Subject: Powered leg exoskeleton for a gait laboratory

Hello,

We equip movement laboratories. Our customer, a university hospital, studies how people climb stairs and rise from a chair when a machine helps the knee. They need a powered leg exoskeleton prototype: a brace that drives the right knee, a light brace that only measures the left leg, and electronics that the wearer holds in one hand. The help must follow the wearer's own thigh muscles, read through the skin.

We expect five sets a year, each for one test wearer. The first measures 430 mm from knee to ankle axis and about 69 mm from there to the sole of his foot; his leg scan is attached. Later wearers' legs will be shaped differently.

With the right knee bent 70 degrees or more we need 38 N m continuously and 100 N m for a second; a straighter leg needs much less. The knee should reach 75 degrees a second anywhere in its travel. Both knees must move from straight to at least 85 degrees, and both ankles 30 degrees each way. The legs pass close together, so at the right knee nothing may stand more than 85 mm inward from the middle of the joint. The whole set should weigh no more than 5.7 kg.

The laboratory is dry and trials are supervised. Its bench supply gives 24 V and up to 10 A; keep the drive to 90 W rated. Joint angles, thigh tilt, foot contact and muscle signals go to a PC by USB. The skin electrodes must be isolated from the supply for at least 4 kV. The wearer needs a stop button on the part he holds, and must be able to move the leg himself when the power is off. Assistants adjust the brace while it is worn, so fingers must be kept out of the drive.

We can pay about 12,000 euros a set, with no separate budget for tooling.

Regards,
Project purchasing

---

**What the knee asks of a 90 W motor**

38 N m at 75 degrees a second (1.31 rad/s) is 50 W at the knee, so a 90 W motor leaves room for losses. I take a brushed 24 V motor, 35 mm across and 71 mm long, that gives 0.1 N m at 7,000 rpm.

The obvious layout is a gearmotor on the knee axis. At 80 % efficiency it needs 38 / (0.1 x 0.8) = 475:1, which means several gear stages standing out beside the joint, and the wearer would have to drag all of them with the power off. A linear drive gets most of that ratio from a screw and a lever, and lies along the thigh. I put it on the outside of the leg, since the inner side has only 85 mm.

Its upper pin sits 326 mm from the knee axis and its lower pin 102 mm. The lever, taken as stroke per radian of knee travel, is 31 mm at the straight leg, 99 mm at 70 degrees and 103 mm at most. The torque therefore falls off toward the straight leg, where the brief asks for much less.

**The drive between the pins**

A 16-tooth and a 48-tooth pulley turn a 10 x 4 ball screw. The force is 0.1 N m x 3 x 2π x 0.85 / 4 mm = 400 N, and 400 N x 99 mm = 39.6 N m. For a second the amplifier gives 9.5 A instead of 3.4 A, about 2.8 times as much: 1,120 N, or 111 N m at 70 degrees. A plain trapezoidal screw of the same lead is cheaper, but at a friction of 0.15 it is only about 45 % efficient. That leaves 21 N m, and the wearer could not push it back.

The pins are 423 mm apart at the straight leg and 288 mm at full bend. The stroke takes 136 mm, which leaves 152 mm for head, nut, bushes, force sensor and eye. A motor in line would take 71 mm of that, so it hangs beside the screw tube and drives by belt. A filler inside the belt's loop would keep fingers out of the nips but leave belt and pulleys bare, so it carries a lid and a skirt that close over both: one nylon cover, held by two of the motor's screws.

Something must stop the push rod from turning with the nut. The nut's 0.84 N m acts on a guide rod 36 mm away, so the rod feels 23 N. At the straight leg that acts 142 mm from the crosspiece that clamps it, and gives about 187 MPa in 5.65 mm of steel. The rod is hardened 420 stainless.

The screw lies 36 mm in front of the upper pin, so the pull also bends the tube: 1,120 N x 36 mm = 40 N m, or 55 MPa at the neck behind its thread. 6061-T6 yields at about 275 MPa, but fatigue at that undercut, with its notch, has still to be worked out before release. Head plate, guide block and crosspiece are milled from 7075-T6. The drive hangs on a cardan lug above and a spherical bearing below, so that brackets which tilt under load do not bend it further.

**Keeping the pull out of the plastic**

The lower pin stands 36.5 mm outside the middle of the outer hinge, and the pull leans outward from there. At the straight leg its line passes the hinge at 36.5 + 97 x 26 / 405 = 43 mm, so peak force pries that hinge with about 48 N m. I could bolt the brackets to the shells, but nylon would flex under every stroke. Instead the outer side bars widen under the brackets and carry the force in steel to the hinge. If all 48 N m reached a rivet hole, a 20 x 8 bar would see 304 MPa; a 5 mm bar would see 778 MPa, too near the yield of tempered 42CrMo4. At the hole's edge the stress about doubles, and the 8 mm bar's fatigue there isn't shown yet; that sum is due before release. The inner bars, which carry no bracket, are 5 mm.

In the outer hinge a 6.9 mm long bush alone would take the prying as about 7 kN on its edges. Two bronze washers as large as the 34 mm head take it instead. With 0.1 mm of play they bear at 0.17 degrees of tilt, before the bush's edges do.

Both knee stops lie inside that head: a 6 mm dowel runs in a curved slot of the tongue. At 98 degrees the drive can press on it with 112 N m / 12 mm = 9.3 kN, which is 165 MPa in double shear. At the straight leg a nose on the inner tongue shares the load. Outside stops would close on clothing or skin; here the back edges stay an open V. The stops act at least 4.5 mm before the drive would run against its own end, and rubber fills 3 mm of that gap.

**Shells for one leg at a time**

The shells wrap past the widest line of the leg and would not leave a rigid forming tool. With five wearers a year and no tooling money, I have them sintered in PA12. Thigh and shank shells are lofted through eight girths from the scan, with a wall of 4 mm that grows where the brackets load it; the foot shell is a 3.5 mm trough round the heel. The thigh shell opens behind and the shank shell in front, and straps close them. The three straps that carry the drive are each held at the fixed end by a steel plate and two rivets.

The same price aim settles the other processes. Flat metal parts are laser cut, hinges and blocks are milled, and the case is folded from 2 mm aluminium. None needs a mould or a die of its own.

**Joints that only measure**

The ankles and the left knee share one small pivot: 3 mm steel plates, a flanged polymer bush and a stop pin. On the left leg, slim bars hook onto bought neoprene sleeves, which stretch to fit legs of similar size. Four joints carry a magnet in the pin's head and a sensor board whose chip sits 1 mm from it. Both thighs have a tilt board, and each insole has two contact films.

**Electronics, stop and leads**

The electrodes have a board of their own on the thigh shell, where supply and data cross a 5 kV isolator. In the case are a controller with USB and a safety board; a bought amplifier hangs underneath. The stop button looks up from a tab beside the sockets, clear of the plugs. It drops the amplifier's enable line and a relay in the motor's lead, so a stopped motor is open and the screw can be pushed back. When the knee drives the motor, a 6.8 ohm resistor holds the rail under 28 V; at 28 V it draws 28² / 6.8 = 115 W, more than the motor's rating, but only briefly, since it is itself rated at 100 W, and that with a cooled case. How long the end panel can carry its heat has to be worked out.

The looms run down the outside of the leg and branch at knee and ankle. The force sensor's lead and the motor's span the stroke, and hang in bows that are still slack at the straight leg.

**Order of work**

Hinges come first, with their bars. The outer bars are then riveted to the shells and the brackets screwed through; the inner hinge, ankles, straps and sensors follow. The drive is finished on the bench, but for the lock nut at its eye, which is tightened last, on the leg. Its motor slides 3 mm inward so that the belt goes over the pulleys, and the cover follows once the belt is tight. The drive then hangs on two shoulder screws, so it comes off for service with those and its leads.

**Check against the brief**

- 38 N m continuous from 70 degrees: to be tested. The sum gives 39.6 N m at 70 degrees, the weakest point of that range, but friction in the push rod's bush and the hinges could use up the 4 % in hand. I have to work that friction out before release; if it leaves less than 38 N m, the belt ratio must rise, for which the speed has some room.
- 100 N m for a second: to be tested. The sum gives 111 N m, and that last 11 % hangs on the 85 % assumed for belt and screw and on the same friction.
- 75 degrees a second: met. 7,000 rpm / 3 x 4 mm is 155 mm/s, or 87 degrees a second at the longest lever.
- Knees to 85 degrees: met, 98 right and 110 left.
- Ankles 30 degrees each way: met, 35 up and 40 down.
- 85 mm on the inner side: met, 74.6 mm over the pin's head.
- 5.7 kg: missed. I estimate 6.45 kg, to be confirmed on the scales. The steel bars and the drive are the places to save. Together they must lose 0.75 kg before release, and the weight of the guard asked for below as well; how, with bars that still bear the pull in fatigue, has to be worked out.
- First wearer's leg, 430 and 69 mm: met, 430 mm between the axes, and 69.5 mm on the right and 69 mm on the left down to the insole.
- 24 V, 10 A, 90 W rated: met. A motor that took 10 A for a second would, at full voltage, leave the supply nothing for the boards, so the amplifier's limit is 9.5 A. Of the 0.5 A left, the boards take 5 V x 0.5 A / 0.8 = 3.1 W, or 0.13 A.
- 4 kV isolation: 5 kV by the isolator's rating; the built board is still to be tested.
- Help that follows the thigh muscles: three skin electrodes feed the controller; to be tested on a wearer.
- Signals to the PC by USB: provided, to be tested.
- Stop button on the hand-held part: met.
- Leg free without power: the motor is open, but screw, belt and motor still drag. To be tested on a wearer.
- Fingers out of the drive: missed. Belt and pulleys are covered, but the crosspiece closes to 6.6 mm from the guide block without a guard, and the guide knob to 16 mm, where a finger needs 25 mm. Crosspiece, guide rod and knob need a guard that follows the stroke; how it folds away at full bend has to be worked out, and it adds weight.
- 12,000 euros: not costed. Printed shells, the folded case, bought sleeves and a single stock motor serve it, but quotes for all parts must be in and added up before release.

I accept some weak spots. At the straight leg only about 12 N m is left continuously. The drive has no seals, which suits a dry laboratory only.

The motor's heat I don't accept. It has no temperature sensor and is guarded by its mean current, which trips at 4.5 A: at least (4.5 / 3.4)² = 1.75 times the rated heat. It needs a sensor that drops the relay.

**Open stroke, heavy bars**

The model that follows has none of the changes asked for above. The stroke guard, the motor's temperature sensor and the lighter bars and drive hold up its release: no one wears the brace under power before they are in.

design.py (build123d, millimetres) builds the pieces and their assembly, and ends with product, the parts list, where each made piece names the folder of its shop programs. Its other words: bodies: what moves as one, the first standing still; joins: how the copies of a body hold; joints: a tree, each at 0 in the pose drawn; holds_by: the pair that keeps a setting, or hand, or load; stops: copies that meet at the end of a range; loops: pins that close a linkage; couples: gears, screws, belts and cables; cables: drawn only; order: each copy with the way it comes from, and how far; show: about six seconds of the product at work; stands: false if it is held, hung or bolted down; mounted: what a wall, door or bench holds; yearly: how many are made in a year; spec: the ratings, loads, sizes and flows of such a product; drives: what moves each axis; tools: tool points with their payload; unit: two parts of one bought reducer or screw. Part 1 of 4:

FILE: design.py
"""Powered knee orthosis for the right leg, measuring brace for the left leg, and the hand-held electronics.

In the frame of each limb the joint lies at the origin, X runs to the wearer's left, Y backward and Z up the limb.
"""
import collections
import functools
import math

from build123d import *


# ---------------------------------------------------------------- axes and pose
SHANK_LENGTH = 430
SOLE_DROP = 75
KNEE_RANGE, LEFT_KNEE_RANGE = 98, 110
ANKLE_UP, ANKLE_DOWN = 35, 40  # stairs and squatting stay short of the stops
KNEE_BENT, ANKLE_RAISED = 53, 8
LEFT_KNEE_BENT, LEFT_ANKLE_RAISED = 13, 9

THIGH = Pos(-174, -228, 676) * Rot(0, 0, -12) * Rot(-45, 0, 0)
SHANK = THIGH * Rot(KNEE_BENT, 0, 0)
FOOT = SHANK * Pos(0, 0, -SHANK_LENGTH) * Rot(-ANKLE_RAISED, 0, 0)
LEFT_THIGH = Pos(39, 0, 501) * Rot(0, 2.5, 0) * Rot(0, 0, 8) * Rot(-4, 0, 0)
LEFT_SHANK = LEFT_THIGH * Rot(LEFT_KNEE_BENT, 0, 0)
LEFT_FOOT = LEFT_SHANK * Pos(0, 0, -SHANK_LENGTH) * Rot(-LEFT_ANKLE_RAISED, 0, 0)
CASE = Pos(312, -112, 842) * Rot(0, 0, -27) * Rot(0, 23, 0) * Rot(27, 0, 0)

# ---------------------------------------------------------------- shells
# The shells wrap past the widest line of the leg and would not leave a rigid forming tool, so they are printed
WALL = 4
LEAD_IN = 0.3
FULLNESS = 2.3
# girths: height, outer side, inner side, front, back
THIGH_GIRTHS = [(12, -56, 56, -58, 56), (64, -59, 59, -69, 62), (116, -68, 69, -79, 70), (168, -76, 78, -89, 78),
                (220, -81, 92, -96, 85), (272, -86, 111, -101, 90), (324, -89, 118, -104, 94), (376, -90, 119, -106, 96)]
SHANK_GIRTHS = [(-412, -48, 48, -46, 45), (-356, -46, 47, -46, 45), (-300, -48, 50, -48, 52), (-244, -53, 56, -52, 63),
                (-188, -58, 60, -58, 72), (-132, -60, 61, -66, 73), (-76, -58, 58, -77, 66), (-20, -56, 56, -75, 58)]
# Where the actuator's brackets load them, the shells are thicker toward the leg, girth by girth
THIGH_SIDE_EXTRA, SHANK_SIDE_EXTRA, CALF_EXTRA = (0, 1, 2, 3, 3, 3, 3, 3), (0, 0, 0, 1, 2, 2, 2, 0), (0, 0, 1, 3, 5, 5, 5, 4)
HEEL_SECTION = [(47, -SOLE_DROP, 19), (48, -22, 120), (45, 14)]  # half width, height, radius
HEEL_AT, HEEL_WALL = 6, 3.5
# trim lines: (y, z, corner radius) from the side, (x, z, corner radius) from the front
THIGH_OUTER_TRIM = [(14, 20, 8), (62, 132, 90), (77, 250, 120), (83, 316, 30), (56, 372, 24), (-130, 372, 1), (-130, 100, 1), (-52, 94, 30),
                    (-22, 20, 14)]
THIGH_INNER_TRIM = [(14, 20, 8), (38, 110, 90), (44, 250, 60), (44, 372, 1), (-130, 372, 1), (-130, 100, 1), (-52, 94, 30), (-22, 20, 14)]
THIGH_TOP_TRIM = [(-130, 374, 1), (-62, 374, 40), (20, 335, 150), (88, 316, 70), (140, 245, 1), (140, 390, 1), (-130, 390, 1)]
THIGH_BACK_EDGE = -39  # the outer side ends blunt behind the thigh
WINDOW_AT, WINDOW_SIZE = (8, 211), (70, 48)
RIDGE = [(84, 7, 5), (135, 10, 7), (186, 13, 10), (260, 10, 7), (350, 7, 5)]  # up the front: height, half width, half depth
BEAD = [(120, 218), (170, 222), (225, 226), (268, 222), (292, 210), (298, 196)]  # stiffens the outer side: height, angle round the leg
BEAD_D, BEAD_SUNK = 16, 4.5
SHANK_TRIM = [(-46, -29, 26), (-52, -80, 40), (-36, -126, 90), (-23, -216, 300), (-21, -313, 300), (-27, -405, 16), (14, -405, 20),
              (40, -386, 20), (90, -380, 1), (90, -92, 1), (62, -72, 40), (22, -29, 30)]
HEEL_TRIM = [(-98, -90, 1), (-82, -56, 40), (-62, -20, 40), (-18, 11, 30), (14, 11, 20), (34, -10, 30), (80, -20, 1), (80, -90, 1)]
STRIP_SIZE, PATCH_SIZE, TAPE_T = (84, 23), (40, 36), 2
INSOLE = [(32, 0), (22, 20), (-8, 26), (-80, 26), (-143, 45), (-193, 36), (-212, 4), (-198, -30), (-143, -43), (-80, -26), (-8, -26), (22, -20)]  # y, x
INSOLE_T = 2  # firm EVA, which folds with the toes

# ---------------------------------------------------------------- knee hinges and side bars
RIVET_D, BAR_RIVET_D, RIVET_PLAY = 4, 5, 0.2
RIVET_GRIP, BAR_RIVET_GRIP, LONG_RIVET_GRIP = 7, 8, 13
RIVET_HOLE, BAR_RIVET_HOLE = RIVET_D + RIVET_PLAY, BAR_RIVET_D + RIVET_PLAY
RIVET_WASHER = (10, 5.3, 1)  # ISO 7089, under the inner heads of the outer bars' rivets
# The actuator pulls beside the outer hinge and pries it with up to 45 N m, so that hinge and its two bars are the heavier ones
# thickness, radius of the head, the fork's gap, the tongue's thickness, its shoulder from the pin, the bush's seat, the bars' thickness
Hinge = collections.namedtuple("Hinge", "t r gap tongue_t shoulder seat bar_t")
OUTER, INNER = Hinge(18, 17, 9, 6.9, 17.5, 13, 8), Hinge(12, 14, 6, 4.9, 23, 14, 5)
BAR_FACE, HINGE_W, HINGE_L = 61.5, 28, 56
HEAD_PLAY, SIDE_PLAY, CUTTER_R = 0.5, 0.1, 3.2
WAIST, WAIST_AT, WAIST_END = 10, 19, 30  # the back edges of both halves stay an open V at the end of bending
# Both stops lie inside the outer head: a dowel through the cheeks runs in a slot of the tongue, which the thrust washers close
KNEE_STOP_D, KNEE_STOP_SEAT, KNEE_STOP_AT, KNEE_SLOT_W = 6.01, 5.99, 12, 6.1  # dowel 6 m6; the peak torque puts 9.3 kN on it
KNEE_STOP_TURN = -KNEE_RANGE / 2  # on the fork's front, so that the slot lies opposite the tongue's neck
PIN_PLAY, SPIGOT_PLAY, SPIGOT_SHORT, PIN_THREAD = 0.03, 0.02, 0.2, 9  # all seven joint pins
KNEE_PIN_D, KNEE_SPIGOT_D, KNEE_PIN_AF, KNEE_PIN_SCREW = 10, 8, 14, 5
KNEE_BUSH_BORE, KNEE_BUSH_GRIP = KNEE_PIN_D + 0.05, 0.04  # the bore closes to size as the bush is pressed in
# The greased thrust washers are as large as the head, and take up the tilt before the bush's edges bear
THRUST_WASHER_T, WASHER_PLAY, INNER_WASHER = 1, 0.2, (16, KNEE_PIN_D + 0.05, 0.5)
# Each bar is bonded and screwed into a channel that is open toward the leg; the channel's walls carry the knee's moment
BAR_W, BAR_CORNER, BAR_PLAY, BAR_FROM, CHANNEL_FROM = 20, 7, 0.3, 28, 25
BAR_SCREWS, BAR_SCREW_D = (35, 48), 5
SUNK_HOLE, SUNK_HEAD = 5.3, 11.2  # for M5 countersunk screws to ISO 10642
# strips: centre lines (x, z, bend radius); holes are (run, distance from the run's first corner)
THIGH_BAR = [(BAR_FROM, 0), (70, 0, 13), (205, 26)]
THIGH_BAR_RIVETS = [(1, 31), (1, 76), (1, 121)]
SHANK_BAR = [(BAR_FROM, 0), (165, 0, 13), (220, -3)]
SHANK_BAR_RIVETS = [(0, 44), (0, 107), (1, 41)]
# The outer bars widen under the actuator's brackets, so that its force goes through steel to the hinge
THIGH_BAR_SET = 28
OUTER_THIGH_BAR = [(BAR_FROM, 0), (70, 0, 20), (238, THIGH_BAR_SET, 20), (314, THIGH_BAR_SET)]
OUTER_THIGH_RIVETS = [(1, 35), (1, 73), (1, 111), (1, 149)]
OUTER_SHANK_BAR = [(BAR_FROM, 0), (222, 0)]
OUTER_SHANK_RIVETS = [(0, 136), (0, 158), (0, 180)]
PADDLE_WEB, PADDLE_BLEND = 80, 5
PAD_D, PAD_T, KEY_HOLE = 38, 4, 10

# ---------------------------------------------------------------- light pivots: both ankles and the left knee
PLATE_T, PLATE_W, HEAD_R = 3, 18, 14.5
PIVOT_D, SPIGOT_D, PIVOT_AF, PIVOT_SCREW = 8, 6, 12, 4
BUSH_D, BUSH_FLANGE, BUSH_OVERSIZE = 10, 1, 0.04  # plain bearing GFM-0810-04
PIVOT_PIN_L = PLATE_T + BUSH_FLANGE + 0.2  # shoulder to head, with the side play
STOP_PIN_D, STOP_PIN_SEAT, STOP_PIN_AT, NOTCH_R = 5.01, 4.99, 12.5, 9.5  # dowel 5 m6
ANKLE_X = 49
ANKLE_UPPER_X = ANKLE_X + PLATE_T + BUSH_FLANGE
UPPER_RIVETS, LOWER_RIVETS = (38, 58), (24, 42)
PIN_HEAD_H, MAGNET_D, MAGNET_H = 4.5, 6, 3
TAP_DRILLS = {4: 3.3, 5: 4.2, 6: 5}
# joint pins: diameter and length of the shank, of the spigot, the head across flats, the screw
KNEE_PIN, INNER_KNEE_PIN = ((KNEE_PIN_D, (hinge.t + hinge.gap) / 2 + SIDE_PLAY, KNEE_SPIGOT_D, (hinge.t - hinge.gap) / 2 - SPIGOT_SHORT, KNEE_PIN_AF,
                             KNEE_PIN_SCREW) for hinge in (OUTER, INNER))
PIVOT_PIN = (PIVOT_D, PIVOT_PIN_L, SPIGOT_D, PLATE_T - SPIGOT_SHORT, PIVOT_AF, PIVOT_SCREW)

# ---------------------------------------------------------------- sensors
BOARD_T, BOARD_CORNER = 1.6, 1.5
SENSOR_SCREWS, SENSOR_HOLE = [(21, -5), (21, 5)], 2.7
SPACER_H, SPACER_END, SPACER_ARCH = 7.5, 53.5, (27, 44)  # leaves 1 mm between magnet and chip
ANGLE_BOARD = (-7, 65, 18)  # from, to, width
ANGLE_PLUG_AT = 59
TILT_BOARD = (66, 12)
TILT_PLUG_AT = -4
PLUG_SIZE = (4.3, 10.8, 7.3)  # JST GH, mated
SPLICE_SIZE, KNEE_SPLICE_AT, GUARD_SPLICE_AT = (26, 14, 11), 98, 98
COUPLER_SIZE = (10, 7, 4)
CLIP_W, CLIP_T, CLIP_EYE = 12, 3, 6
FILM_D, FILM_T, FILMS_AT = 18, 0.5, (10, -128)  # the front one lies behind the toes' fold
ELECTRODE_SIZE = (41, 20, 5)
JUNCTION_SIZE = (16, 30, 11)
# The electrodes' own board, which isolates the wearer, lies in a sleeve at the top of the thigh shell
EMG_BOARD, EMG_WALL, EMG_PLAY, EMG_ROOM = (52, 24), 1.5, 0.3, 6.6
EMG_HOUSING = (EMG_BOARD[0] + 2 * EMG_WALL, EMG_BOARD[1] + 2 * (EMG_WALL + EMG_PLAY), EMG_ROOM + 2 * EMG_WALL)
EMG_PLUG_AT, BUS_PLUG, ELECTRODE_PLUG = 24.7, (7.2, 10.8, 4.3), (7.2, 20.8, 4.3)  # JST GH with side entry, mated

# ---------------------------------------------------------------- actuator brackets
BRACKET_T, BRACKET_LAND, BACKING_T, BACKING_WINDOW = 2, 4, 4, (74, 12)
BRACKET = [(-50, -7), (-34, -18), (34, -18), (50, -7), (50, 7), (34, 18), (-34, 18), (-50, 7)]
BRACKET_EYES, BRACKET_EYE_D = (-33.5, 33.5), 12
BRACKET_SPARES, BRACKET_SPARE_D = [(-21, -4.5), (-21, 4.5)], 4.5
BRACKET_SCREWS = [(-45, 0), (-26, -12.5), (-26, 12.5), (45, 0), (31, -12.5), (31, 12.5)]
POST_AT, POST_W, POST_FOOT, POST_FOOT_T, POST_RIB = 5, 36, 42, 6, 15
POST_SCREWS = [(x, y) for x in (-14, 14) for y in (-11.5, 11.5)]
TOP_PIN, LOW_PIN = (-128, 28, 325), (-102, 32, -97)  # on the thigh and on the shank
THIGH_PAD_X, SHANK_PAD_X, THIGH_BRACKET_LEAN = -BAR_FACE - THIGH_BAR_SET, -BAR_FACE, 15
BRACKET_TOP = OUTER.bar_t + BRACKET_T
PIN_D, PIN_SHOULDER, PIN_SCREW_L = 8, 20, 11  # ISO 7379 shoulder screws, sunk into the posts
LUG_T, LUG_PLAY, LUG_BORE = 12, 0.1, PIN_D + 0.02
LUG_END_PLAY = 0.3  # between the post and the pin's head
BALL_SEAT, BALL_SEAT_W, BALL_D, BALL_W = 16, 5, 13, 8  # spherical plain bearing GE 8 C to ISO 12240-1
# posts: height, the boss across and high, depth of the shoulder's seat; the lower pin's head clamps the ball, the upper one leaves play
THIGH_POST = (THIGH_PAD_X - BRACKET_TOP - TOP_PIN[0] - LUG_T / 2, 14, 9.5, PIN_SHOULDER - LUG_T - LUG_END_PLAY)
SHANK_POST = (SHANK_PAD_X - BRACKET_TOP - LOW_PIN[0] - BALL_W / 2, 11, 4, PIN_SHOULDER - BALL_W + 0.2)

# ---------------------------------------------------------------- actuator, fitted between the two brackets
# The screw runs along Z, and the head plate's top is z = 0.
# The knee's stops act 5 mm before carrier or crosspiece would reach the rod bush; rubber buffers fill 3 mm of each gap.
# The crosspiece closes on the guide block unguarded.
# It hangs between a cardan lug and a ball, so the brackets' tilt does not bend it; the force sensor lies on the line between the two.
PIN_BACK, PIN_RISE, CELL_LEAN = 36, 10, 7
HEAD_T, HEAD_W, HEAD_TAIL_W = 14, 40, 26
HEAD_FRONT, HEAD_BACK = -59, 51
LUG_L, LUG_DROP, LUG_WINDOW_W = 18, PIN_RISE + HEAD_T / 2, 18
LUG_PIN_D, LUG_PIN_L, LUG_PIN_SEAT, LUG_PIN_BORE = 6.01, 30, 5.99, 6.05  # dowel 6 m6
MOTOR_D, MOTOR_L, MOTOR_WEB, MOTOR_PILOT, MOTOR_CIRCLE, MOTOR_SHAFT = 35, 71, 4, 13, 26, 4  # 90 W, 35 mm brushed motor
MOTOR_RECESS, PILOT_SLOT, MOTOR_SLOT, MOTOR_HOLES = MOTOR_D + 0.5, MOTOR_PILOT + 0.2, 3, range(0, 360, 60)
BELT_PITCH, BIG_TEETH, SMALL_TEETH, BELT_W, BELT_T = 2.5, 48, 16, 10, 1
BELT_CENTRES, BELT_Z = 37.9, 8  # belt T2.5-160
BELT_TAKE_UP, BELT_SLACKEN = 1, 3  # the motor slides so far out, and so far in to let the belt over the pulleys
FILLER_H, FILLER_GAP, SMALL_FLANGE = 17, 1.2, 15
COVER_H, COVER_TOP, COVER_WALL, COVER_GAP = 30, 2, 1.2, 1.4  # the thigh post passes close by
SCREW_D, SCREW_LEAD, JOURNAL_D, PULLEY_BORE = 10, 4, 6, 5
HOUSING_D, HOUSING_FLANGE, HOUSING_TOP, HOUSING_END, HOUSING_CIRCLE = 19, 32, 3, -16, 25
HOUSING_WEB = (-5, -2)
THRUST_D, THRUST_H, RADIAL_D, RADIAL_H = 14, 5, 15, 5  # bearings F6-14M and 696
HOUSING_FIT, HOUSING_BORE, THRUST_SEAT = HOUSING_D - 0.03, 8, THRUST_D + 0.1
RADIAL_SEAT, RADIAL_FLOOR = RADIAL_D + 0.03, HOUSING_END + RADIAL_H + 0.5  # slides in, and is set with retaining compound
# With the buffer squeezed flat the nut still stands 4 mm off the end bush, which a ring to DIN 6799 keeps on its journal
SCREW_TOP, SCREW_END, END_BUSH_L = 27, -198, 8
END_RING, END_GROOVE_W, END_COLLAR = (11, 5, 0.7), 0.74, 1.5
TUBE_D, TUBE_BORE, TUBE_END = 32, 26, -214
TUBE_THREAD, TUBE_SPIGOT, TUBE_SOCKET = 30, 7, 9  # M30 x 1
BLOCK_T, BLOCK_W, BLOCK_BACK = 14, 40, 45
ROD_BUSH_D, ROD_BUSH_L, ROD_BUSH_FLANGE = 27, 12, 1.5  # M27 x 1
SPANNER_HOLES, SPANNER_HOLE = [(-11, 0), (11, 0)], (2, 3)
ROD_D, ROD_BORE, ROD_L, ROD_THREAD, ROD_PLAY = 18, 13, 179, 10, 0.05
ROD_BUSH_BORE, CARRIER_D = ROD_D + 0.05, TUBE_BORE - 0.25
BUFFER = (24, ROD_D + 0.2, 3)  # 90 Shore A
NUT_D, NUT_L, NOSE_L, CARRIER_L, CARRIER_BORE = 21, 25, 8, 33, 21.5
CROSS_T, CROSS_W, CROSS_BACK = 12, 24, 43
EAR_W, SLIT = 24, 3
BLOCK_CLAMP, CROSS_CLAMP = -23, -14
GUIDE_D, GUIDE_AT, GUIDE_L, GUIDE_THREAD, GUIDE_BUSH_L = 5.7, 36, 172, 10, 12  # the knob keeps 15 mm from block and head plate
GUIDE_BUSH_BORE = 6.02  # the guide rod runs free in it and only stops the push rod turning, which its own bush guides
GUIDE_SLIT, GUIDE_SLIT_END, GUIDE_CLAMP, GUIDE_CLAMP_DEPTH = 2, 7, -7.5, 18  # the crosspiece clamps the guide rod on its full diameter
KNOB_D, KNOB_H = 16, 11
EYE_D, EYE_W, EYE_T, EYE_L, EYE_THREAD = 24, 14, 10, 16, 8
EYE_GAP = 4  # the eye is turned into line on the sensor's stud, by half a turn at most, and locked with a thin nut
EYE_SEAT, EYE_BORE = BALL_SEAT - 0.02, 14
CELL_D, CELL_L, STUD_L, STUD_THREAD = 14, 20, 10, 11.5
STEM_AF, STEM_L, STEM_D, STEM_THREAD = 16, 3, 14, 15.5
STEM_FACE = Pos(0, 0, -STEM_L) * Rot(-CELL_LEAN, 0, 0)
EYE_AT = (STEM_FACE * Pos(0, 0, -CELL_L - EYE_GAP - EYE_L)).position  # from the push rod's end
MOTOR_SOCKET, MOTOR_PLUG = (20, 12, 10), (16, 12, 10)

# ---------------------------------------------------------------- straps
WEB_T, STRAP_W, INSTEP_W, NARROW_W = 1.5, 50, 38, 20
LAP_GAP = 0.5  # where a strap lies on itself, hooks and loops fill this gap and close it
CHAFE_T, CHAFE_BACK, LOOP_WIRE = 3, 9, 3
LOOPS = {STRAP_W: (19, 33), INSTEP_W: (19, 33), NARROW_W: (12, 23)}  # from the chafe's rivet to the near and the far side of its loop
STRAP_END = 14  # webbing behind the rivets
STRAP_PLATE, STRAP_RIVETS = (14, 46, 2), (-13, 13)  # clamps the fixed end of a strap that carries the drive

# ---------------------------------------------------------------- left brace
SLEEVE_T, BINDING_W, BINDING_T = 3, 11, 0.8
THIGH_SLEEVE = [(65, 76), (76, 140), (84, 210), (90, 270), (93, 328)]  # radius, height
CALF_SLEEVE = [(42, -325), (45, -270), (50, -210), (56, -150), (58, -100), (57, -50)]
THIGH_SLEEVE_AT = Pos(-12.5, 0, 0) * Rot(0, 2.8, 0)
LEFT_BAR_X, LEFT_BAR_W, LEFT_BAR_CORNER = 59, 12, 4
CUFF_T, CUFF_W, CUFF_CORNER, CUFF_SCREWS = 3, 20, 5, (-5, 5)
LEFT_THIGH_BAR = [(0, PLATE_T / 2), (42, PLATE_T / 2, 8), (220, 28.4)]
THIGH_CUFF_AT, CALF_CUFF_AT = 168, 205
THIGH_CUFF = [(-12, -CUFF_T / 2), (40, -CUFF_T / 2, 72), (70, -31.5)]
CALF_CUFF = [(-10, -CUFF_T / 2), (16, -CUFF_T / 2, 26), (42, -31.5)]
GUARD_R, GUARD_T, GUARD_W, GUARD_FROM, GUARD_TO = 43.5, 3.5, 62, 27, 152
ANKLE_STRAP_Z, ANKLE_STRAP_X, RING_Y, RING_R = -297, 50.5, 44.5, 40
STIRRUP_TRIM = [(36, -90, 1), (30, -50, 30), (17, -15, 12), (-17, -15, 12), (-24, -36, 10), (-62, -32, 12), (-72, -90, 1)]
HANGING_TAIL = [(-8, 0), (12, 0, 12), (30, 36, 30), (90, 48, 150), (170, 28)]
FOREFOOT_STRAP = [(-135, 0), (75, 0, 60), (110, 12, 40), (140, 14)]

# ---------------------------------------------------------------- electronics
CASE_L, CASE_W, CASE_H, CASE_T, CASE_BEND = 136, 106, 16, 2, 3
VENT, VENT_PITCH, VENT_COUNT, VENTS_AT = (2, 5.5), 4.5, 10, (-24, 10.5)  # in the near wall
LID_TAB, LID_TAB_AT = (9, 7, 1.5), 22  # width, height, corner; one stands up from each wall
PANEL_H, PANEL_W, PANEL_FOOT, PANEL_CORNER = 34, 98, 12, 6
PANEL_SCREWS = [(x * (CASE_L / 2 - 7), y) for x in (-1, 1) for y in (-28, 28)]
SOCKETS_Y, SOCKET_D, SOCKET_Z = (-39, -21.5, -4, 13.5), 12, 21  # supply, PC, right leg, left leg; M12 x 1 to IEC 61076-2
PLUG_SEAT, PLUG_L, NUT_T = 4.5, 35, 3
# The stop button looks up from a tab of the socket panel, where no plug keeps the palm off it
STOP_Y, STOP_D, STOP_BACK, STOP_DEPTH, STOP_HEAD, TAB_W = 35, 16, 18, 20, 29, 28
MAIN_BOARD, MAIN_AT = (56, 92), (30, 0)
SAFETY_BOARD, SAFETY_AT = (58, 92), (-29, 0)
BOARD_Z, BOARD_INSET, CLINCH_D = 8, 4.5, 4.2
# plugs on the two boards, no two alike: place and mated size
MAIN_PLUGS = {"PC plug": ((2, -32), (4.5, 9.9, 10)), "Leg plug": ((2, -9), (8.3, 20, 12)), "Left leg plug": ((2, 13.5), (8.3, 12, 12))}
SAFETY_PLUGS = {"Inlet plug": ((20, -31), (10.2, 5.2, 16)), "Drive plug": ((20, -13), (10.2, 5.2, 16)),
                "Relay plug": ((18.5, 31), (15.8, 8.5, 15)), "Brake plug": ((-6.5, 31), (7.9, 8.5, 15)),
                "Stop plug": ((9, 41), (7.4, 5.8, 12)), "Command plug": ((-8, 41), (14.9, 5.8, 12))}
# poles, pitch and hole
POWER_PINS = {"Inlet plug": (2, 5, 1.8), "Drive plug": (2, 5, 1.8), "Relay plug": (4, 3.96, 1.7), "Brake plug": (2, 3.96, 1.7)}
RESISTOR_SIZE, RESISTOR_AT, RESISTOR_SCREW = (21, 16, 5), (-4, 21), 5  # TO-247, on the end panel
RIBBON_Y, RIBBON_FROM, RIBBON_TO, RIBBON_HEADER = 19, -46, 14, (8, 20, 9)
AMPLIFIER = (109, 76, 25)
AMPLIFIER_AT = Pos(6, -6, 0) * Rot(0, 0, -32)
AMPLIFIER_SCREWS = [(-25, -15), (25, -15), (-25, 15), (25, 15)]
AMPLIFIER_FLANGE, AMPLIFIER_SLOTS, COVER_SCREWS = (8, 4), (-25, 0, 25), (-32, 32)
TERMINAL_AT, TERMINAL_SIZE, SIGNAL_AT, SIGNAL_SIZE = 8, (30, 12, 16), -26, (24, 6, 12)
RIBBON_W, RIBBON_T = 14, 1
SUPPLY_PLUG, SUPPLY_PLUG_SIZE = Pos(500, -40, 0) * Rot(0, 0, 80), (40, 18, 14)


# ================================================================ helpers
def polar(r, angle):
    return Vector(r * math.cos(math.radians(angle)), r * math.sin(math.radians(angle)))


def on_girth(girth, angle, inset=0):
    """The point of a girth at that angle: 0 is the inner side, 90 the back."""
    z, x0, x1, y0, y1 = girth
    way = polar(1, angle)
    c, s, _ = way / (abs(way.X) ** FULLNESS + abs(way.Y) ** FULLNESS) ** (1 / FULLNESS)
    return Vector((x0 + x1) / 2 + ((x1 - x0) / 2 - inset) * c, ((y1 if s > 0 else -y0) - inset) * s, z)


def on_skin(girths, z, angle):
    low, high = next((a, b) for a, b in zip(girths, girths[1:]) if z <= b[0])
    return on_girth([a + (b - a) * (z - low[0]) / (high[0] - low[0]) for a, b in zip(low, high)], angle)


def skin(girths, inset=0):
    """The leg's shape, lofted through its girths."""
    with BuildPart() as leg:
        for girth in girths:
            with BuildSketch(Plane.XY.offset(girth[0])):
                with BuildLine():
                    add(Edge.make_spline([tuple(on_girth(girth, angle, inset))[:2] for angle in range(90, 450, 18)], periodic=True,
                                         parameters=list(range(21))))
                make_face()
        loft()
    return leg.part


def hollow(girths, side=(0,) * 8, back=(0,) * 8):
    """The room for the leg inside a shell; it runs out at both ends."""
    ends = (-2, *[0] * (len(girths) - 2), 2)
    return skin([(z + dz, x0 + dx, x1, y0, y1 - dy) for (z, x0, x1, y0, y1), dz, dx, dy in zip(girths, ends, side, back)], WALL)


def land(girths, z, angle, proud=0):
    """A plane that touches the skin; its X runs up the limb."""
    up = on_skin(girths, z + 20, angle) - on_skin(girths, z - 20, angle)
    out = (on_skin(girths, z, angle + 4) - on_skin(girths, z, angle - 4)).cross(up).normalized()
    return Plane(on_skin(girths, z, angle) + out * proud, x_dir=up, z_dir=out)


def upright_seat(girths, z, angle, proud):
    """A strap's rivet seat: its place in the strap's plane, and the way it faces."""
    along = on_skin(girths, z, angle + 4) - on_skin(girths, z, angle - 4)
    out = Vector(along.Y, -along.X).normalized()
    return on_skin(girths, z, angle) - Vector(0, 0, z) + out * proud, out


def rounded_outline(corners):
    with BuildSketch() as outline:
        with BuildLine():
            FilletPolyline([c[:2] for c in corners], radius=[c[2] for c in corners], close=True)
        make_face()
    return outline.sketch


def straights(path):
    """Start and end of each straight run of a centre line."""
    corners = [Vector(p[:2]) for p in path]
    ways = [(b - a).normalized() for a, b in zip(corners, corners[1:])]
    back = [0, *(p[2] * math.tan(math.radians(u.get_angle(v)) / 2) for p, u, v in zip(path[1:], ways, ways[1:])), 0]
    return [(corners[k] + way * back[k], corners[k + 1] - way * back[k + 1]) for k, way in enumerate(ways)]


def strip(path, thickness, width, corner=0):
    """A bent strip on a centre line in the XZ plane, its width along Y."""
    beside = lambda a, b, by: [p + Vector(0, 0, by).cross((b - a).normalized()) for p in (a, b)]
    faces = [[beside(a, b, by) for a, b in straights(path)] for by in (-thickness / 2, thickness / 2)]
    with BuildPart() as bent:
        with BuildSketch(Plane.XZ):
            with BuildLine():
                for runs in faces:
                    for a, b in runs:
                        Line(a, b)
                    for (a, b), (c, _) in zip(runs, runs[1:]):
                        TangentArc(b, c, tangent=b - a)
                for end in (0, -1):
                    Line(faces[0][end][end], faces[1][end][end])
            make_face()
        extrude(amount=width / 2, both=True)
        if corner:
            tip = Vector(path[-1][0], 0, path[-1][1])
            fillet([e for e in bent.edges() if abs(e.length - thickness) < 1e-3 and (e.center() - tip).length < width / 2 + 0.01], corner)
    return bent.part


def on_strip(path, run, along):
    """The plane on a strip's centre line, so far along a run from its first corner."""
    a, b = (Vector(p[0], 0, p[1]) for p in path[run:run + 2])
    way = (b - a).normalized()
    return Plane(a + way * along, x_dir=way, z_dir=way.cross(Vector(0, 1, 0)))


def side(x, up, out=None):
    """A place on a joint's axis: X runs up or down the limb, Z away from the leg."""
    return Plane((x, 0, 0), x_dir=(0, 0, up), z_dir=(out or math.copysign(1, x), 0, 0)).location


def corner_holes(size, inset=BOARD_INSET):
    return [(x * (size[0] / 2 - inset), y * (size[1] / 2 - inset)) for x in (-1, 1) for y in (-1, 1)]


def turned(*profile):
    """A half section for revolve, from (diameter, z) corners."""
    with BuildSketch(Plane.XZ) as half:
        Polygon(*[(d / 2, z) for d, z in profile], align=None)
    return half.sketch


FROM_FLOOR = (Align.CENTER, Align.CENTER, Align.MIN)
FROM_TOP = (Align.CENTER, Align.CENTER, Align.MAX)
FLIP = Rot(180, 0, 0)
LAID = Rot(-90, 0, 0)  # lays a strip's XZ plane on XY
KNEE_STOP = polar(KNEE_STOP_AT, KNEE_STOP_TURN)


class Strap:
    """Webbing that is riveted at one seat, passes through the loop of a chafe at the other, and folds back on itself."""

    def __init__(self, frame, width, anchor, chafe, reach, radii, *tail):
        self.frame, self.width = frame, width
        onward = lambda out: Vector(-out.Y, out.X) * math.copysign(1, out.X * reach)
        self.anchor, self.chafe = (Plane(at, x_dir=onward(out), z_dir=out) for at, out in (anchor, chafe))
        spot = lambda seat, along, above: tuple(seat.origin + seat.x_dir * along + seat.z_dir * above)[:2]
        corner = lambda seat, above, y: spot(seat, (y - seat.origin.Y - seat.z_dir.Y * above) / seat.x_dir.Y, above)
        fold, lap, far = (LOOP_WIRE + WEB_T) / 2, WEB_T + LAP_GAP, LOOPS[width][1]
        outer = reach + math.copysign(lap, reach)
        self.path = [spot(self.anchor, -STRAP_END, WEB_T / 2), (*corner(self.anchor, WEB_T / 2, reach), radii[0]),
                     (*corner(self.chafe, 0, reach), radii[1]), (*spot(self.chafe, far - fold, 0), fold),
                     (*spot(self.chafe, far - fold, 2 * CHAFE_T + 0.2), fold), (*corner(self.chafe, 2 * CHAFE_T + 0.2, outer), radii[1] + lap),
                     (tail[0][0], outer, tail[0][1]), *tail[1:]]
        across, plate = (STRAP_RIVETS, STRAP_PLATE[2]) if width == STRAP_W else ((0,), 0)
        self.holes = [(0, STRAP_END, y) for y in across]
        self.anchor_seat, self.chafe_seat = frame * self.anchor.location, frame * self.chafe.location
        self.seats = [*[(self.anchor_seat * Pos(0, y), WEB_T + plate) for y in across], (self.chafe_seat, CHAFE_T)]

    def close_behind(self, back, radius):
        """Runs the fixed end on round the back of the leg, to end under the chafe."""
        x = self.path[0][0]
        self.path = [(-x, -STRAP_END), (-x, back, radius), (x, back, radius), *self.path[1:]]
        self.holes = [(0, STRAP_END, 0), (2, back, 0)]
        self.seats[1] = (self.chafe_seat * Pos(0, 0, -WEB_T), WEB_T + CHAFE_T)


def upright_strap(girths, z, anchor, chafe, *run):
    """A wide strap round a shell; anchor and chafe are (angle, proud)."""
    return Strap(Pos(0, 0, z), STRAP_W, upright_seat(girths, z, *anchor), upright_seat(girths, z, *chafe), *run)


def side_seat(x):
    return Vector(x, 0), Vector(math.copysign(1, x), 0)


SHANK_STRAP = upright_strap(SHANK_GIRTHS, -82, (203, 2.5), (-21, 2), -82, (40, 24), (-38, 70), (-86, -65))
LOWER_STRAP = upright_strap(THIGH_GIRTHS, 130, (19, 6), (152, 5), 84, (50, 22), (40, 70), (84, 68))
UPPER_STRAP = upright_strap(THIGH_GIRTHS, 238, (14, 9), (147, 3.5), 98, (70, 24), (52, 72), (72, 93))
INSTEP_STRAP = Strap(Pos(0, -37, -40) * Rot(-42, 0, 0), INSTEP_W, side_seat(50), side_seat(-50), -70, (42, 30), (24, 44), (42, -58))
ANKLE_STRAP = Strap(Pos(0, 0, SHANK_LENGTH + ANKLE_STRAP_Z), NARROW_W, side_seat(ANKLE_STRAP_X), side_seat(-ANKLE_STRAP_X - WEB_T), -RING_Y,
                    (RING_R, 18), (28.7, RING_R + 2), (56, -19.2))
ANKLE_STRAP.close_behind(RING_Y, RING_R)
FOOT_STRAP = Strap(Pos(0, -44, -50) * Rot(-65, 0, 0), NARROW_W, side_seat(-ANKLE_X), side_seat(ANKLE_X), -58, (42, 32), (-30, 46), (-66, -28))
STRAPS = [SHANK_STRAP, LOWER_STRAP, UPPER_STRAP, INSTEP_STRAP, ANKLE_STRAP, FOOT_STRAP]


def bar_seats(bar, hinge, path, rivets):
    return [(bar * on_strip(path, *hole).offset(-hinge.bar_t / 2).location, hinge.bar_t) for hole in rivets]


# rivet seats: the place on the shell's face, and the thickness of what is riveted to it
THIGH_BARS, SHANK_BARS = ([side(s * (BAR_FACE + hinge.bar_t / 2), up) for s, hinge in ((-1, OUTER), (1, INNER))] for up in (1, -1))
OUTER_THIGH_SEATS = bar_seats(THIGH_BARS[0], OUTER, OUTER_THIGH_BAR, OUTER_THIGH_RIVETS)
OUTER_SHANK_SEATS = bar_seats(SHANK_BARS[0], OUTER, OUTER_SHANK_BAR, OUTER_SHANK_RIVETS)
THIGH_BAR_SEATS = bar_seats(THIGH_BARS[1], INNER, THIGH_BAR, THIGH_BAR_RIVETS)
SHANK_BAR_SEATS = bar_seats(SHANK_BARS[1], INNER, SHANK_BAR, SHANK_BAR_RIVETS)
UPPER_SEATS = [(side(s * ANKLE_UPPER_X, 1) * Pos(x, 0), PLATE_T) for s in (-1, 1) for x in UPPER_RIVETS]
LOWER_SEATS = [(side(s * ANKLE_X, -1) * Pos(x, 0), PLATE_T) for s in (-1, 1) for x in LOWER_RIVETS]
SHANK_ANKLE_SEATS = [(Pos(0, 0, -SHANK_LENGTH) * seat, t) for seat, t in UPPER_SEATS]
THIGH_BRACKET = Pos(0, *TOP_PIN[1:]) * Rot(-THIGH_BRACKET_LEAN, 0, 0) * side(THIGH_PAD_X, 1) * Pos(-POST_AT, 0)
SHANK_BRACKET = Pos(0, *LOW_PIN[1:]) * side(SHANK_PAD_X, 1) * Pos(-POST_AT, 0)
THIGH_PADDLE, SHANK_PADDLE = THIGH_BARS[0].inverse() * THIGH_BRACKET, SHANK_BARS[0].inverse() * SHANK_BRACKET
SPLICE_LAND = land(SHANK_GIRTHS, -332, 180, 0.8)
MOTOR_LEAD_LANDS = [land(SHANK_GIRTHS, z, angle, 0.6) for z, angle in ((-286, 194), (-140, 200))]
STRIP_LAND, PATCH_LAND, TILT_LAND = land(THIGH_GIRTHS, 141, 253, 0.6), land(THIGH_GIRTHS, 345, 192, 0.6), land(THIGH_GIRTHS, 318, 240, 0.8)
EMG_LAND = land(THIGH_GIRTHS, 331, 220, 0.8)
GUARD_LAND = side(GUARD_R + GUARD_T + 0.5, 1) * Pos(GUARD_SPLICE_AT, 0)


def raise_seats(seats):
    with Locations(*[seat for seat, _ in seats]):
        Cone(12, 8, 20, align=FROM_TOP)


def raise_lips(*straps):
    """A lip behind each chafe keeps it in line."""
    with Locations(*[strap.chafe_seat * Pos(-CHAFE_BACK - 0.2, 0, CHAFE_T - 1) for strap in straps]):
        Box(2.5, 16, 14, align=(Align.MAX, Align.CENTER, Align.MAX))


def raise_land(place, size):
    """A flat for something that is stuck on."""
    with Locations(place):
        Box(size[0] + 1, size[1] + 1, 8, align=FROM_TOP)
        Box(size[0] + 1, size[1] + 1, 4, align=FROM_FLOOR, mode=Mode.SUBTRACT)


def lead_in(d, top, bottom=None):
    """Chamfers the mouths of a bore on the Z axis."""
    with Locations(Pos(0, 0, top), *([Pos(0, 0, bottom) * FLIP] if bottom is not None else [])):
        Cone(d / 2 - 1, d / 2 + LEAD_IN, 1 + LEAD_IN, align=FROM_TOP, mode=Mode.SUBTRACT)


def drill_seats(seats, d=RIVET_D, grip=RIVET_GRIP):
    """A rivet hole at each seat, and a spot face that sinks the inner head."""
    with Locations(*[seat for seat, _ in seats]):
        Cylinder((d + RIVET_PLAY) / 2, 20, mode=Mode.SUBTRACT)
    with Locations(*[seat * Pos(0, 0, outer - grip) for seat, outer in seats]):
        Cylinder(d + 0.5, 20, align=FROM_TOP, mode=Mode.SUBTRACT)


def bracket_outline(grow=0):
    with BuildSketch() as outline:
        Polygon(*BRACKET, align=None)
        fillet(outline.vertices(), 5)
        if grow:
            offset(amount=grow)
    return outline.sketch


def bracket_holes(small, large=0, eyes=False):
    """For the six screws through the shell, for the post's four, and for lightness."""
    with BuildSketch() as holes:
        with Locations(*BRACKET_SCREWS):
            Circle(small / 2)
        if large:
            with Locations(*[(POST_AT + x, y) for x, y in POST_SCREWS]):
                Circle(large / 2)
        if eyes:
            with Locations(*[(x, 0) for x in BRACKET_EYES]):
                Circle(BRACKET_EYE_D / 2)
    return holes.sketch


def bed_bracket(place):
    """Screw holes through a bracket's pad, and the recess for its backing plate."""
    extrude(place * bracket_holes(4.6, 5.6), amount=-12, mode=Mode.SUBTRACT)
    extrude(place * Pos(0, 0, -BRACKET_LAND) * bracket_outline(0.4), amount=-30, mode=Mode.SUBTRACT)


def bed_bars(bars, *paths):
    """A groove for each side bar, and room for its hinge."""
    for bar, hinge, path in zip(bars, (OUTER, INNER), paths):
        with Locations(bar * Pos(0, 0, 2.02)):
            add(strip([*path[:-1], tuple(on_strip(path[::-1], 0, -2.5).origin)[::2]], hinge.bar_t + 4, BAR_W + 1), mode=Mode.SUBTRACT)
        with Locations(bar):
            Box(2 * CHANNEL_FROM + 2, 2 * hinge.r + 1, hinge.t + 1, mode=Mode.SUBTRACT)


# ================================================================ right orthosis
@functools.cache
def make_thigh_shell():
    strap_seats = LOWER_STRAP.seats + UPPER_STRAP.seats
    lands = [(STRIP_LAND, STRIP_SIZE), (PATCH_LAND, PATCH_SIZE), (TILT_LAND, TILT_BOARD), (EMG_LAND, EMG_HOUSING)]
    with BuildPart() as shell:
        add(skin(THIGH_GIRTHS))
        for z, across, deep in RIDGE:
            with BuildSketch(Plane(on_skin(THIGH_GIRTHS, z, 268) + Vector(0, 2, 0))):
                Ellipse(across, deep)
        loft()
        with BuildLine() as bead:
            Spline([land(THIGH_GIRTHS, z, angle, -BEAD_SUNK - 4.5 * (k in (0, len(BEAD) - 1))).origin for k, (z, angle) in enumerate(BEAD)])
        with BuildSketch(Plane(bead.line @ 0, z_dir=bead.line % 0)):
            Circle(BEAD_D / 2)
        sweep(path=bead.line)
        extrude(THIGH_BRACKET * bracket_outline(3), amount=-24)
        raise_seats(OUTER_THIGH_SEATS + THIGH_BAR_SEATS + strap_seats)
        raise_lips(LOWER_STRAP, UPPER_STRAP)
        for plane, size in lands:
            raise_land(plane, size)
        add(hollow(THIGH_GIRTHS, side=THIGH_SIDE_EXTRA), mode=Mode.SUBTRACT)
        with BuildPart(mode=Mode.INTERSECT):
            extrude(Plane.YZ * rounded_outline(THIGH_OUTER_TRIM), amount=140, dir=(-1, 0, 0))
            extrude(Plane.YZ * rounded_outline(THIGH_INNER_TRIM), amount=140, dir=(1, 0, 0))
        extrude(Plane.XZ * rounded_outline(THIGH_TOP_TRIM), amount=140, both=True, mode=Mode.SUBTRACT)
        with BuildSketch(Plane.XZ):
            with Locations(WINDOW_AT):
                RectangleRounded(*WINDOW_SIZE, 23)
        extrude(amount=140, mode=Mode.SUBTRACT)
        Box(-THIGH_BACK_EDGE, 140, THIGH_GIRTHS[-1][0], align=(Align.MAX, Align.MIN, Align.MIN), mode=Mode.SUBTRACT)
        bed_bars(THIGH_BARS, OUTER_THIGH_BAR, THIGH_BAR)
        bed_bracket(THIGH_BRACKET)
        drill_seats(OUTER_THIGH_SEATS, BAR_RIVET_D, LONG_RIVET_GRIP - RIVET_WASHER[2])
        drill_seats(THIGH_BAR_SEATS, BAR_RIVET_D, BAR_RIVET_GRIP)
        drill_seats(strap_seats)
    return shell.part


@functools.cache
def make_shank_shell():
    seats = SHANK_ANKLE_SEATS + SHANK_STRAP.seats
    with BuildPart() as shell:
        add(skin(SHANK_GIRTHS))
        extrude(SHANK_BRACKET * bracket_outline(3), amount=-28)
        raise_seats(OUTER_SHANK_SEATS + SHANK_BAR_SEATS + seats)
        raise_lips(SHANK_STRAP)
        raise_land(SPLICE_LAND, SPLICE_SIZE)
        for plane in MOTOR_LEAD_LANDS:
            raise_land(plane, (CLIP_W, CLIP_W))
        add(hollow(SHANK_GIRTHS, SHANK_SIDE_EXTRA, CALF_EXTRA), mode=Mode.SUBTRACT)
        extrude(Plane.YZ * rounded_outline(SHANK_TRIM), amount=100, both=True, mode=Mode.INTERSECT)
        drill_seats(OUTER_SHANK_SEATS, BAR_RIVET_D, LONG_RIVET_GRIP - RIVET_WASHER[2])
        drill_seats(SHANK_BAR_SEATS, BAR_RIVET_D, BAR_RIVET_GRIP)
        drill_seats(seats)
        bed_bracket(SHANK_BRACKET)
        bed_bars(SHANK_BARS, OUTER_SHANK_BAR, SHANK_BAR)
    return shell.part


def heel(inset=0):
    """A trough that closes round the heel."""
    with BuildSketch(Plane.XZ.offset(-HEEL_AT)) as half:
        with BuildLine():
            (x0, z0, low), (x1, z1, high), (x2, z2) = HEEL_SECTION
            FilletPolyline((0, z0 + inset), (x0 - inset, z0 + inset), (x1 - inset, z1), (x2 - inset, z2 + inset), radius=[low - inset, high - inset])
            Polyline((x2 - inset, z2 + inset), (0, z2 + inset), (0, z0 + inset))
        make_face()
    with BuildPart() as trough:
        extrude(half.sketch, amount=130, dir=(0, -1, 0))
        mirror(about=Plane.YZ)
        revolve(half.sketch, Axis((0, HEEL_AT, 0), (0, 0, 1)), 180)
    return trough.part


@functools.cache
def make_foot_shell():
    seats = LOWER_SEATS + INSTEP_STRAP.seats
    with BuildPart() as shell:
        add(heel())
        raise_seats(seats)
        raise_lips(INSTEP_STRAP)
        add(heel(HEEL_WALL), mode=Mode.SUBTRACT)
        extrude(Plane.YZ * rounded_outline(HEEL_TRIM), amount=100, both=True, mode=Mode.INTERSECT)
        Cylinder(KEY_HOLE / 2, 3 * ANKLE_X, rotation=(0, 90, 0), mode=Mode.SUBTRACT)  # takes the heads of the pins' screws
        drill_seats(seats)
    return shell.part


def make_insole():
    with BuildPart() as insole:
        with BuildSketch():
            with BuildLine():
                Spline([(x, y) for y, x in INSOLE], periodic=True)
            make_face()
        extrude(amount=INSOLE_T)
    return insole.part


def make_tape(size):
    with BuildPart() as tape:
        with BuildSketch():
            RectangleRounded(*size, 1.5)
        extrude(amount=TAPE_T)
    return tape.part


def make_knee_pad():
    with BuildPart() as pad:
        Cylinder(PAD_D / 2, PAD_T, align=FROM_FLOOR)
        Hole(KEY_HOLE / 2)
    return pad.part


def make_bracket_pad():
    with BuildPart() as pad:
        extrude(bracket_outline(), amount=TAPE_T)
    return pad.part


def paddle_outline(path, paddle):
    """The last run of an outer bar, the bracket's outline and a web between them, blended into one, in the bracket's frame."""
    start, end = straights(path)[-1]
    with BuildSketch() as outline:
        add(bracket_outline())
        with Locations(paddle.inverse() * Pos(start.X, 0, paddle.position.Z)):
            Rectangle(end.X - start.X - BAR_CORNER, BAR_W, align=(Align.MIN, Align.CENTER))
        if len(outline.faces()) > 1:
            with Locations((0, paddle.inverse().position.Y / 2)):
                Rectangle(PADDLE_WEB, abs(paddle.position.Y))
        offset(amount=PADDLE_BLEND, kind=Kind.ARC)
        offset(amount=-PADDLE_BLEND, kind=Kind.ARC)
    return outline.sketch


def paddle_openings():
    """The bracket's lower eye, and a window from the post's middle to the upper one"""
    with BuildSketch() as openings:
        with Locations((BRACKET_EYES[0], 0)):
            Circle(BRACKET_EYE_D / 2)
        with Locations(((POST_AT + BRACKET_EYES[1]) / 2, 0)):
            SlotCenterToCenter(BRACKET_EYES[1] - POST_AT, BRACKET_EYE_D)
    return openings.sketch

def make_side_bar(hinge, path, rivets, paddle=None):
    with BuildPart() as bar:
        add(strip(path, hinge.bar_t, BAR_W, BAR_CORNER))
        if paddle:
            extrude(paddle * paddle_outline(path, paddle), amount=hinge.bar_t, dir=(0, 0, 1))
            extrude(paddle * paddle_openings(), amount=hinge.bar_t, dir=(0, 0, 1), mode=Mode.SUBTRACT)
            extrude(paddle * bracket_holes(4.5, 5), amount=hinge.bar_t, dir=(0, 0, 1), mode=Mode.SUBTRACT)
        with Locations(*[(x, 0) for x in BAR_SCREWS]):
            Cylinder(BAR_SCREW_D / 2, 2 * hinge.bar_t, mode=Mode.SUBTRACT)
        with Locations(*[on_strip(path, *hole) for hole in rivets]):
            Cylinder(BAR_RIVET_HOLE / 2, 2 * hinge.bar_t, mode=Mode.SUBTRACT)
    return bar.part


def bar_channel():
    with BuildSketch() as channel:
        with Locations((CHANNEL_FROM, 0)):
            RectangleRounded(HINGE_L - CHANNEL_FROM + 6, BAR_W + BAR_PLAY, CUTTER_R, align=(Align.MIN, Align.CENTER))
    return channel.sketch


def sink_screws(*places):
    with Locations(*places):
        CounterSinkHole(SUNK_HOLE / 2, SUNK_HEAD / 2, counter_sink_angle=90)


def bar_socket(hinge):
    """The channel of a hinge half that takes the side bar, with two screws through its floor."""
    extrude(Pos(0, 0, hinge.bar_t / 2) * bar_channel(), amount=hinge.t, dir=(0, 0, -1), mode=Mode.SUBTRACT)
    sink_screws(*[(x, 0, hinge.t / 2) for x in BAR_SCREWS])


def hinge_outline(hinge, back, nose=False):
    """A hinge half: full at the front and waisted at the back, which lies toward +Y or -Y."""
    edge, floor = HINGE_W / 2, hinge.r + HEAD_PLAY
    front = [(WAIST_END, -edge), (floor, -hinge.r)] if hinge.r > edge else []
    tip = [(-floor, -hinge.r), (-floor, 0), tuple(polar(hinge.r, math.degrees(math.acos(-hinge.r / floor))))[:2]] if nose else [(0, -hinge.r)]
    corners = [(0, WAIST), (WAIST_AT, WAIST), (WAIST_END, edge), (HINGE_L, edge), (HINGE_L, -edge), *front, *tip]
    with BuildSketch() as outline:
        Circle(hinge.r)
        Polygon(*[(x, back * y) for x, y in corners[::-back]], align=None)
        fillet([v for v in outline.vertices() if 1 < v.X < WAIST_END + 1], CUTTER_R + 1)
        fillet(outline.vertices().group_by(Axis.X)[-1], 2)
    return outline.sketch


def make_knee_fork(hinge):
    with BuildPart() as fork:
        extrude(hinge_outline(hinge, 1 if hinge is OUTER else -1), amount=hinge.t / 2, both=True)
        with Locations((hinge.r + HEAD_PLAY, 0)):
            Box(HINGE_L, 2 * HINGE_W, hinge.gap, align=(Align.MAX, Align.CENTER, Align.CENTER), mode=Mode.SUBTRACT)
        with Locations((CHANNEL_FROM, 0, -hinge.bar_t / 2)):  # beside the bar it is flush with it
            Box(HINGE_L, 2 * HINGE_W, hinge.t, align=(Align.MIN, Align.CENTER, Align.MAX), mode=Mode.SUBTRACT)
        Cylinder(KNEE_SPIGOT_D / 2, hinge.t, mode=Mode.SUBTRACT)
        Cylinder(KNEE_PIN_D / 2, hinge.t, align=FROM_FLOOR, mode=Mode.SUBTRACT)
        lead_in(KNEE_PIN_D, hinge.t / 2)
        if hinge is OUTER:
            with Locations(KNEE_STOP):
                Cylinder(KNEE_STOP_SEAT / 2, hinge.t, mode=Mode.SUBTRACT)
                lead_in(KNEE_STOP_SEAT, hinge.t / 2)
        bar_socket(hinge)
    return fork.part


def stop_slot():
    """The stop pin's way through the outer tongue; its ends touch the pin at both ends of the knee's range"""
    short = math.degrees((KNEE_SLOT_W - KNEE_STOP_D) / 2 / KNEE_STOP_AT)
    with BuildSketch() as slot:
        with BuildLine(mode=Mode.PRIVATE) as middle:
            CenterArc((0, 0), KNEE_STOP_AT, 180 + KNEE_STOP_TURN + short, KNEE_RANGE - 2 * short)
        SlotArc(middle.edge(), KNEE_SLOT_W)
    return slot.sketch


def make_knee_tongue(hinge):
    """Flat toward the leg. The inner one's nose meets the floor of its fork at the straight leg"""
    with BuildPart() as tongue:
        outline = hinge_outline(hinge, -1) if hinge is OUTER else hinge_outline(hinge, 1, nose=True)
        extrude(Pos(0, 0, -hinge.tongue_t / 2) * outline, amount=(hinge.t + hinge.tongue_t) / 2, dir=(0, 0, 1))
        with Locations((hinge.shoulder, 0, hinge.tongue_t / 2)):
            Box(HINGE_L, 2 * HINGE_W, hinge.t, align=(Align.MAX, Align.CENTER, Align.MIN), mode=Mode.SUBTRACT)
        Cylinder(hinge.seat / 2, hinge.t, mode=Mode.SUBTRACT)
        lead_in(hinge.seat, hinge.tongue_t / 2, -hinge.tongue_t / 2)
        bar_socket(hinge)
        if hinge is OUTER:
            extrude(stop_slot(), amount=hinge.t, both=True, mode=Mode.SUBTRACT)
            with Locations(*SENSOR_SCREWS):
                Cylinder(2.5 / 2, hinge.t, mode=Mode.SUBTRACT)
    return tongue.part


def make_knee_bush(hinge):
    with BuildPart() as bush:
        add(make_ring(hinge.seat + KNEE_BUSH_GRIP, KNEE_BUSH_BORE, hinge.tongue_t))
        chamfer(bush.edges().filter_by(GeomType.CIRCLE).group_by(Axis.Z)[-1], LEAD_IN)
    return bush.part


def make_knee_washer():
    """The stop pin keeps it from turning, so that it slides only on the tongue"""
    with BuildPart() as washer:
        add(make_ring(2 * OUTER.r, KNEE_PIN_D + WASHER_PLAY, THRUST_WASHER_T))
        with Locations(KNEE_STOP):
            Hole((KNEE_STOP_SEAT + WASHER_PLAY) / 2)
    return washer.part


def joint_pin_profile(d, length, spigot, spigot_l):
    """From the spigot's end to the head."""
    end, fit, spigot_fit = -length - spigot_l, d - PIN_PLAY, spigot - SPIGOT_PLAY
    return [(spigot_fit - 2 * LEAD_IN, end), (spigot_fit, end + LEAD_IN), (spigot_fit, -length), (fit - 0.4, -length), (fit, 0.2 - length), (fit, 0)]


def make_joint_pin(d, length, spigot, spigot_l, across, screw):
    """Hexagon head with the magnet's pocket, a plain shank, and a spigot that a screw draws into the inner cheek or leaf"""
    end = -length - spigot_l
    with BuildPart() as pin:
        with BuildSketch():
            RegularPolygon(across / 2, 6, major_radius=False)
        extrude(amount=PIN_HEAD_H)
        revolve(turned((0, 0), *joint_pin_profile(d, length, spigot, spigot_l)[::-1], (0, end)), Axis.Z)
        with Locations((0, 0, PIN_HEAD_H)):
            Cylinder(MAGNET_D / 2 + 0.05, MAGNET_H, align=FROM_TOP, mode=Mode.SUBTRACT)
        with Locations((0, 0, end)):
            Cylinder(screw / 2, PIN_THREAD, align=FROM_FLOOR, mode=Mode.SUBTRACT)
        Hole(TAP_DRILLS[screw] / 2)
    return pin.part


def inner_leaf(length, width):
    """The half of a light pivot that carries the joint pin and the stop pin."""
    with BuildSketch() as leaf:
        Circle(HEAD_R)
        with Locations((length / 2, 0)):
            RectangleRounded(length, width, width / 2 - 2)
    return leaf.sketch


def outer_leaf(length, width, swing):
    """The half that carries the bush and the sensor; its notch ends the swing of the stop pin."""
    flank = lambda angle, way, r: polar(r, angle) + polar(way * STOP_PIN_D / 2, angle + 90)
    with BuildSketch() as leaf:
        Circle(HEAD_R)
        Polygon(flank(swing[0], -1, 5), flank(swing[0], -1, 30), polar(40, sum(swing) / 2), flank(swing[1], 1, 30), flank(swing[1], 1, 5), align=None,
                mode=Mode.SUBTRACT)
        Circle(NOTCH_R)
        with Locations((length / 2, 0)):
            RectangleRounded(length, width, width / 2 - 2)
    return leaf.sketch


def drill_inner_leaf():
    Cylinder(SPIGOT_D / 2, 4 * PLATE_T, mode=Mode.SUBTRACT)
    with Locations((STOP_PIN_AT, 0)):
        Cylinder(STOP_PIN_SEAT / 2, 4 * PLATE_T, mode=Mode.SUBTRACT)


def drill_outer_leaf():
    Cylinder(BUSH_D / 2, 4 * PLATE_T, mode=Mode.SUBTRACT)
    with Locations(*SENSOR_SCREWS):
        Cylinder(2.5 / 2, 4 * PLATE_T, mode=Mode.SUBTRACT)


def make_ankle_upper():
    with BuildPart() as plate:
        extrude(outer_leaf(UPPER_RIVETS[-1] + 9, PLATE_W, (180 - ANKLE_DOWN, 180 + ANKLE_UP)), amount=PLATE_T)
        drill_outer_leaf()
        with Locations(*[(x, 0) for x in UPPER_RIVETS]):
            Hole(RIVET_HOLE / 2)
    return plate.part


def make_ankle_lower():
    with BuildPart() as plate:
        extrude(inner_leaf(LOWER_RIVETS[-1] + 9, PLATE_W), amount=PLATE_T)
        drill_inner_leaf()
        with Locations(*[(x, 0) for x in LOWER_RIVETS]):
            Hole(RIVET_HOLE / 2)
    return plate.part


def make_webbing(path, width, holes=()):
    with BuildPart() as webbing:
        add(strip(path, WEB_T, width))
        for run, along, across in holes:
            with Locations(on_strip(path, run, along).location * Pos(0, across)):
                Cylinder(RIVET_HOLE / 2, WEB_T + 0.2, mode=Mode.SUBTRACT)
    return webbing.part


def make_strap(strap):
    return make_webbing(strap.path, strap.width, strap.holes)


def make_strap_plate():
    with BuildPart() as plate:
        with BuildSketch():
            RectangleRounded(*STRAP_PLATE[:2], 5)
            with Locations(*[(0, y) for y in STRAP_RIVETS]):
                Circle(RIVET_HOLE / 2, mode=Mode.SUBTRACT)
        extrude(amount=STRAP_PLATE[2])
    return plate.part


# ================================================================ brackets
def make_bracket_plate():
    with BuildPart() as plate:
        extrude(bracket_outline(), amount=BRACKET_T)
        extrude(bracket_holes(4.5, 5.5, eyes=True), amount=BRACKET_T, mode=Mode.SUBTRACT)
        with Locations(*BRACKET_SPARES):
            Hole(BRACKET_SPARE_D / 2)
    return plate.part


def make_backing_plate():
    with BuildPart() as plate:
        with BuildSketch():
            add(bracket_outline())
            SlotOverall(*BACKING_WINDOW, mode=Mode.SUBTRACT)
        extrude(amount=BACKING_T)
        extrude(bracket_holes(4), amount=BACKING_T, mode=Mode.SUBTRACT)
    return plate.part


def make_post(height, boss_d, boss_h, seat):
    """A wide foot that is screwed to the outer bar, a rib across it, and a boss that holds the pin by its shoulder."""
    with BuildPart() as post:
        with BuildSketch():
            RectangleRounded(POST_FOOT, POST_W, 3)
        extrude(amount=POST_FOOT_T)
        with BuildSketch():
            RectangleRounded(POST_RIB, POST_W, 1.5)
        extrude(amount=height - boss_h)
        Cylinder(boss_d / 2, height, align=FROM_FLOOR)
        sink_screws(*[(x, y, POST_FOOT_T) for x, y in POST_SCREWS])
        with Locations((0, 0, height)):
            CounterBoreHole(6 / 2, PIN_D / 2, seat)
        lead_in(PIN_D, height)
    return post.part


# ================================================================ actuator
MOTOR_SCREWS = [polar(MOTOR_CIRCLE / 2, angle) + Vector(0, -BELT_CENTRES) for angle in MOTOR_HOLES]
FILLER_SCREWS = MOTOR_SCREWS[1:3]
HOUSING_SCREWS = [polar(HOUSING_CIRCLE / 2, angle) for angle in (45, 135, 225, 315)]


def motor_slot(d, *places):
    with BuildSketch() as slot:
        with Locations(*[at + Vector(0, (BELT_SLACKEN - BELT_TAKE_UP) / 2) for at in places or [Vector(0, -BELT_CENTRES)]]):
            SlotCenterToCenter(BELT_SLACKEN + BELT_TAKE_UP, d, rotation=90)
    return slot.sketch


def lug_window():
    with BuildSketch() as window:
        with Locations((0, PIN_BACK)):
            RectangleRounded(LUG_WINDOW_W, LUG_L + LUG_PLAY, 2.6)
    return window.sketch
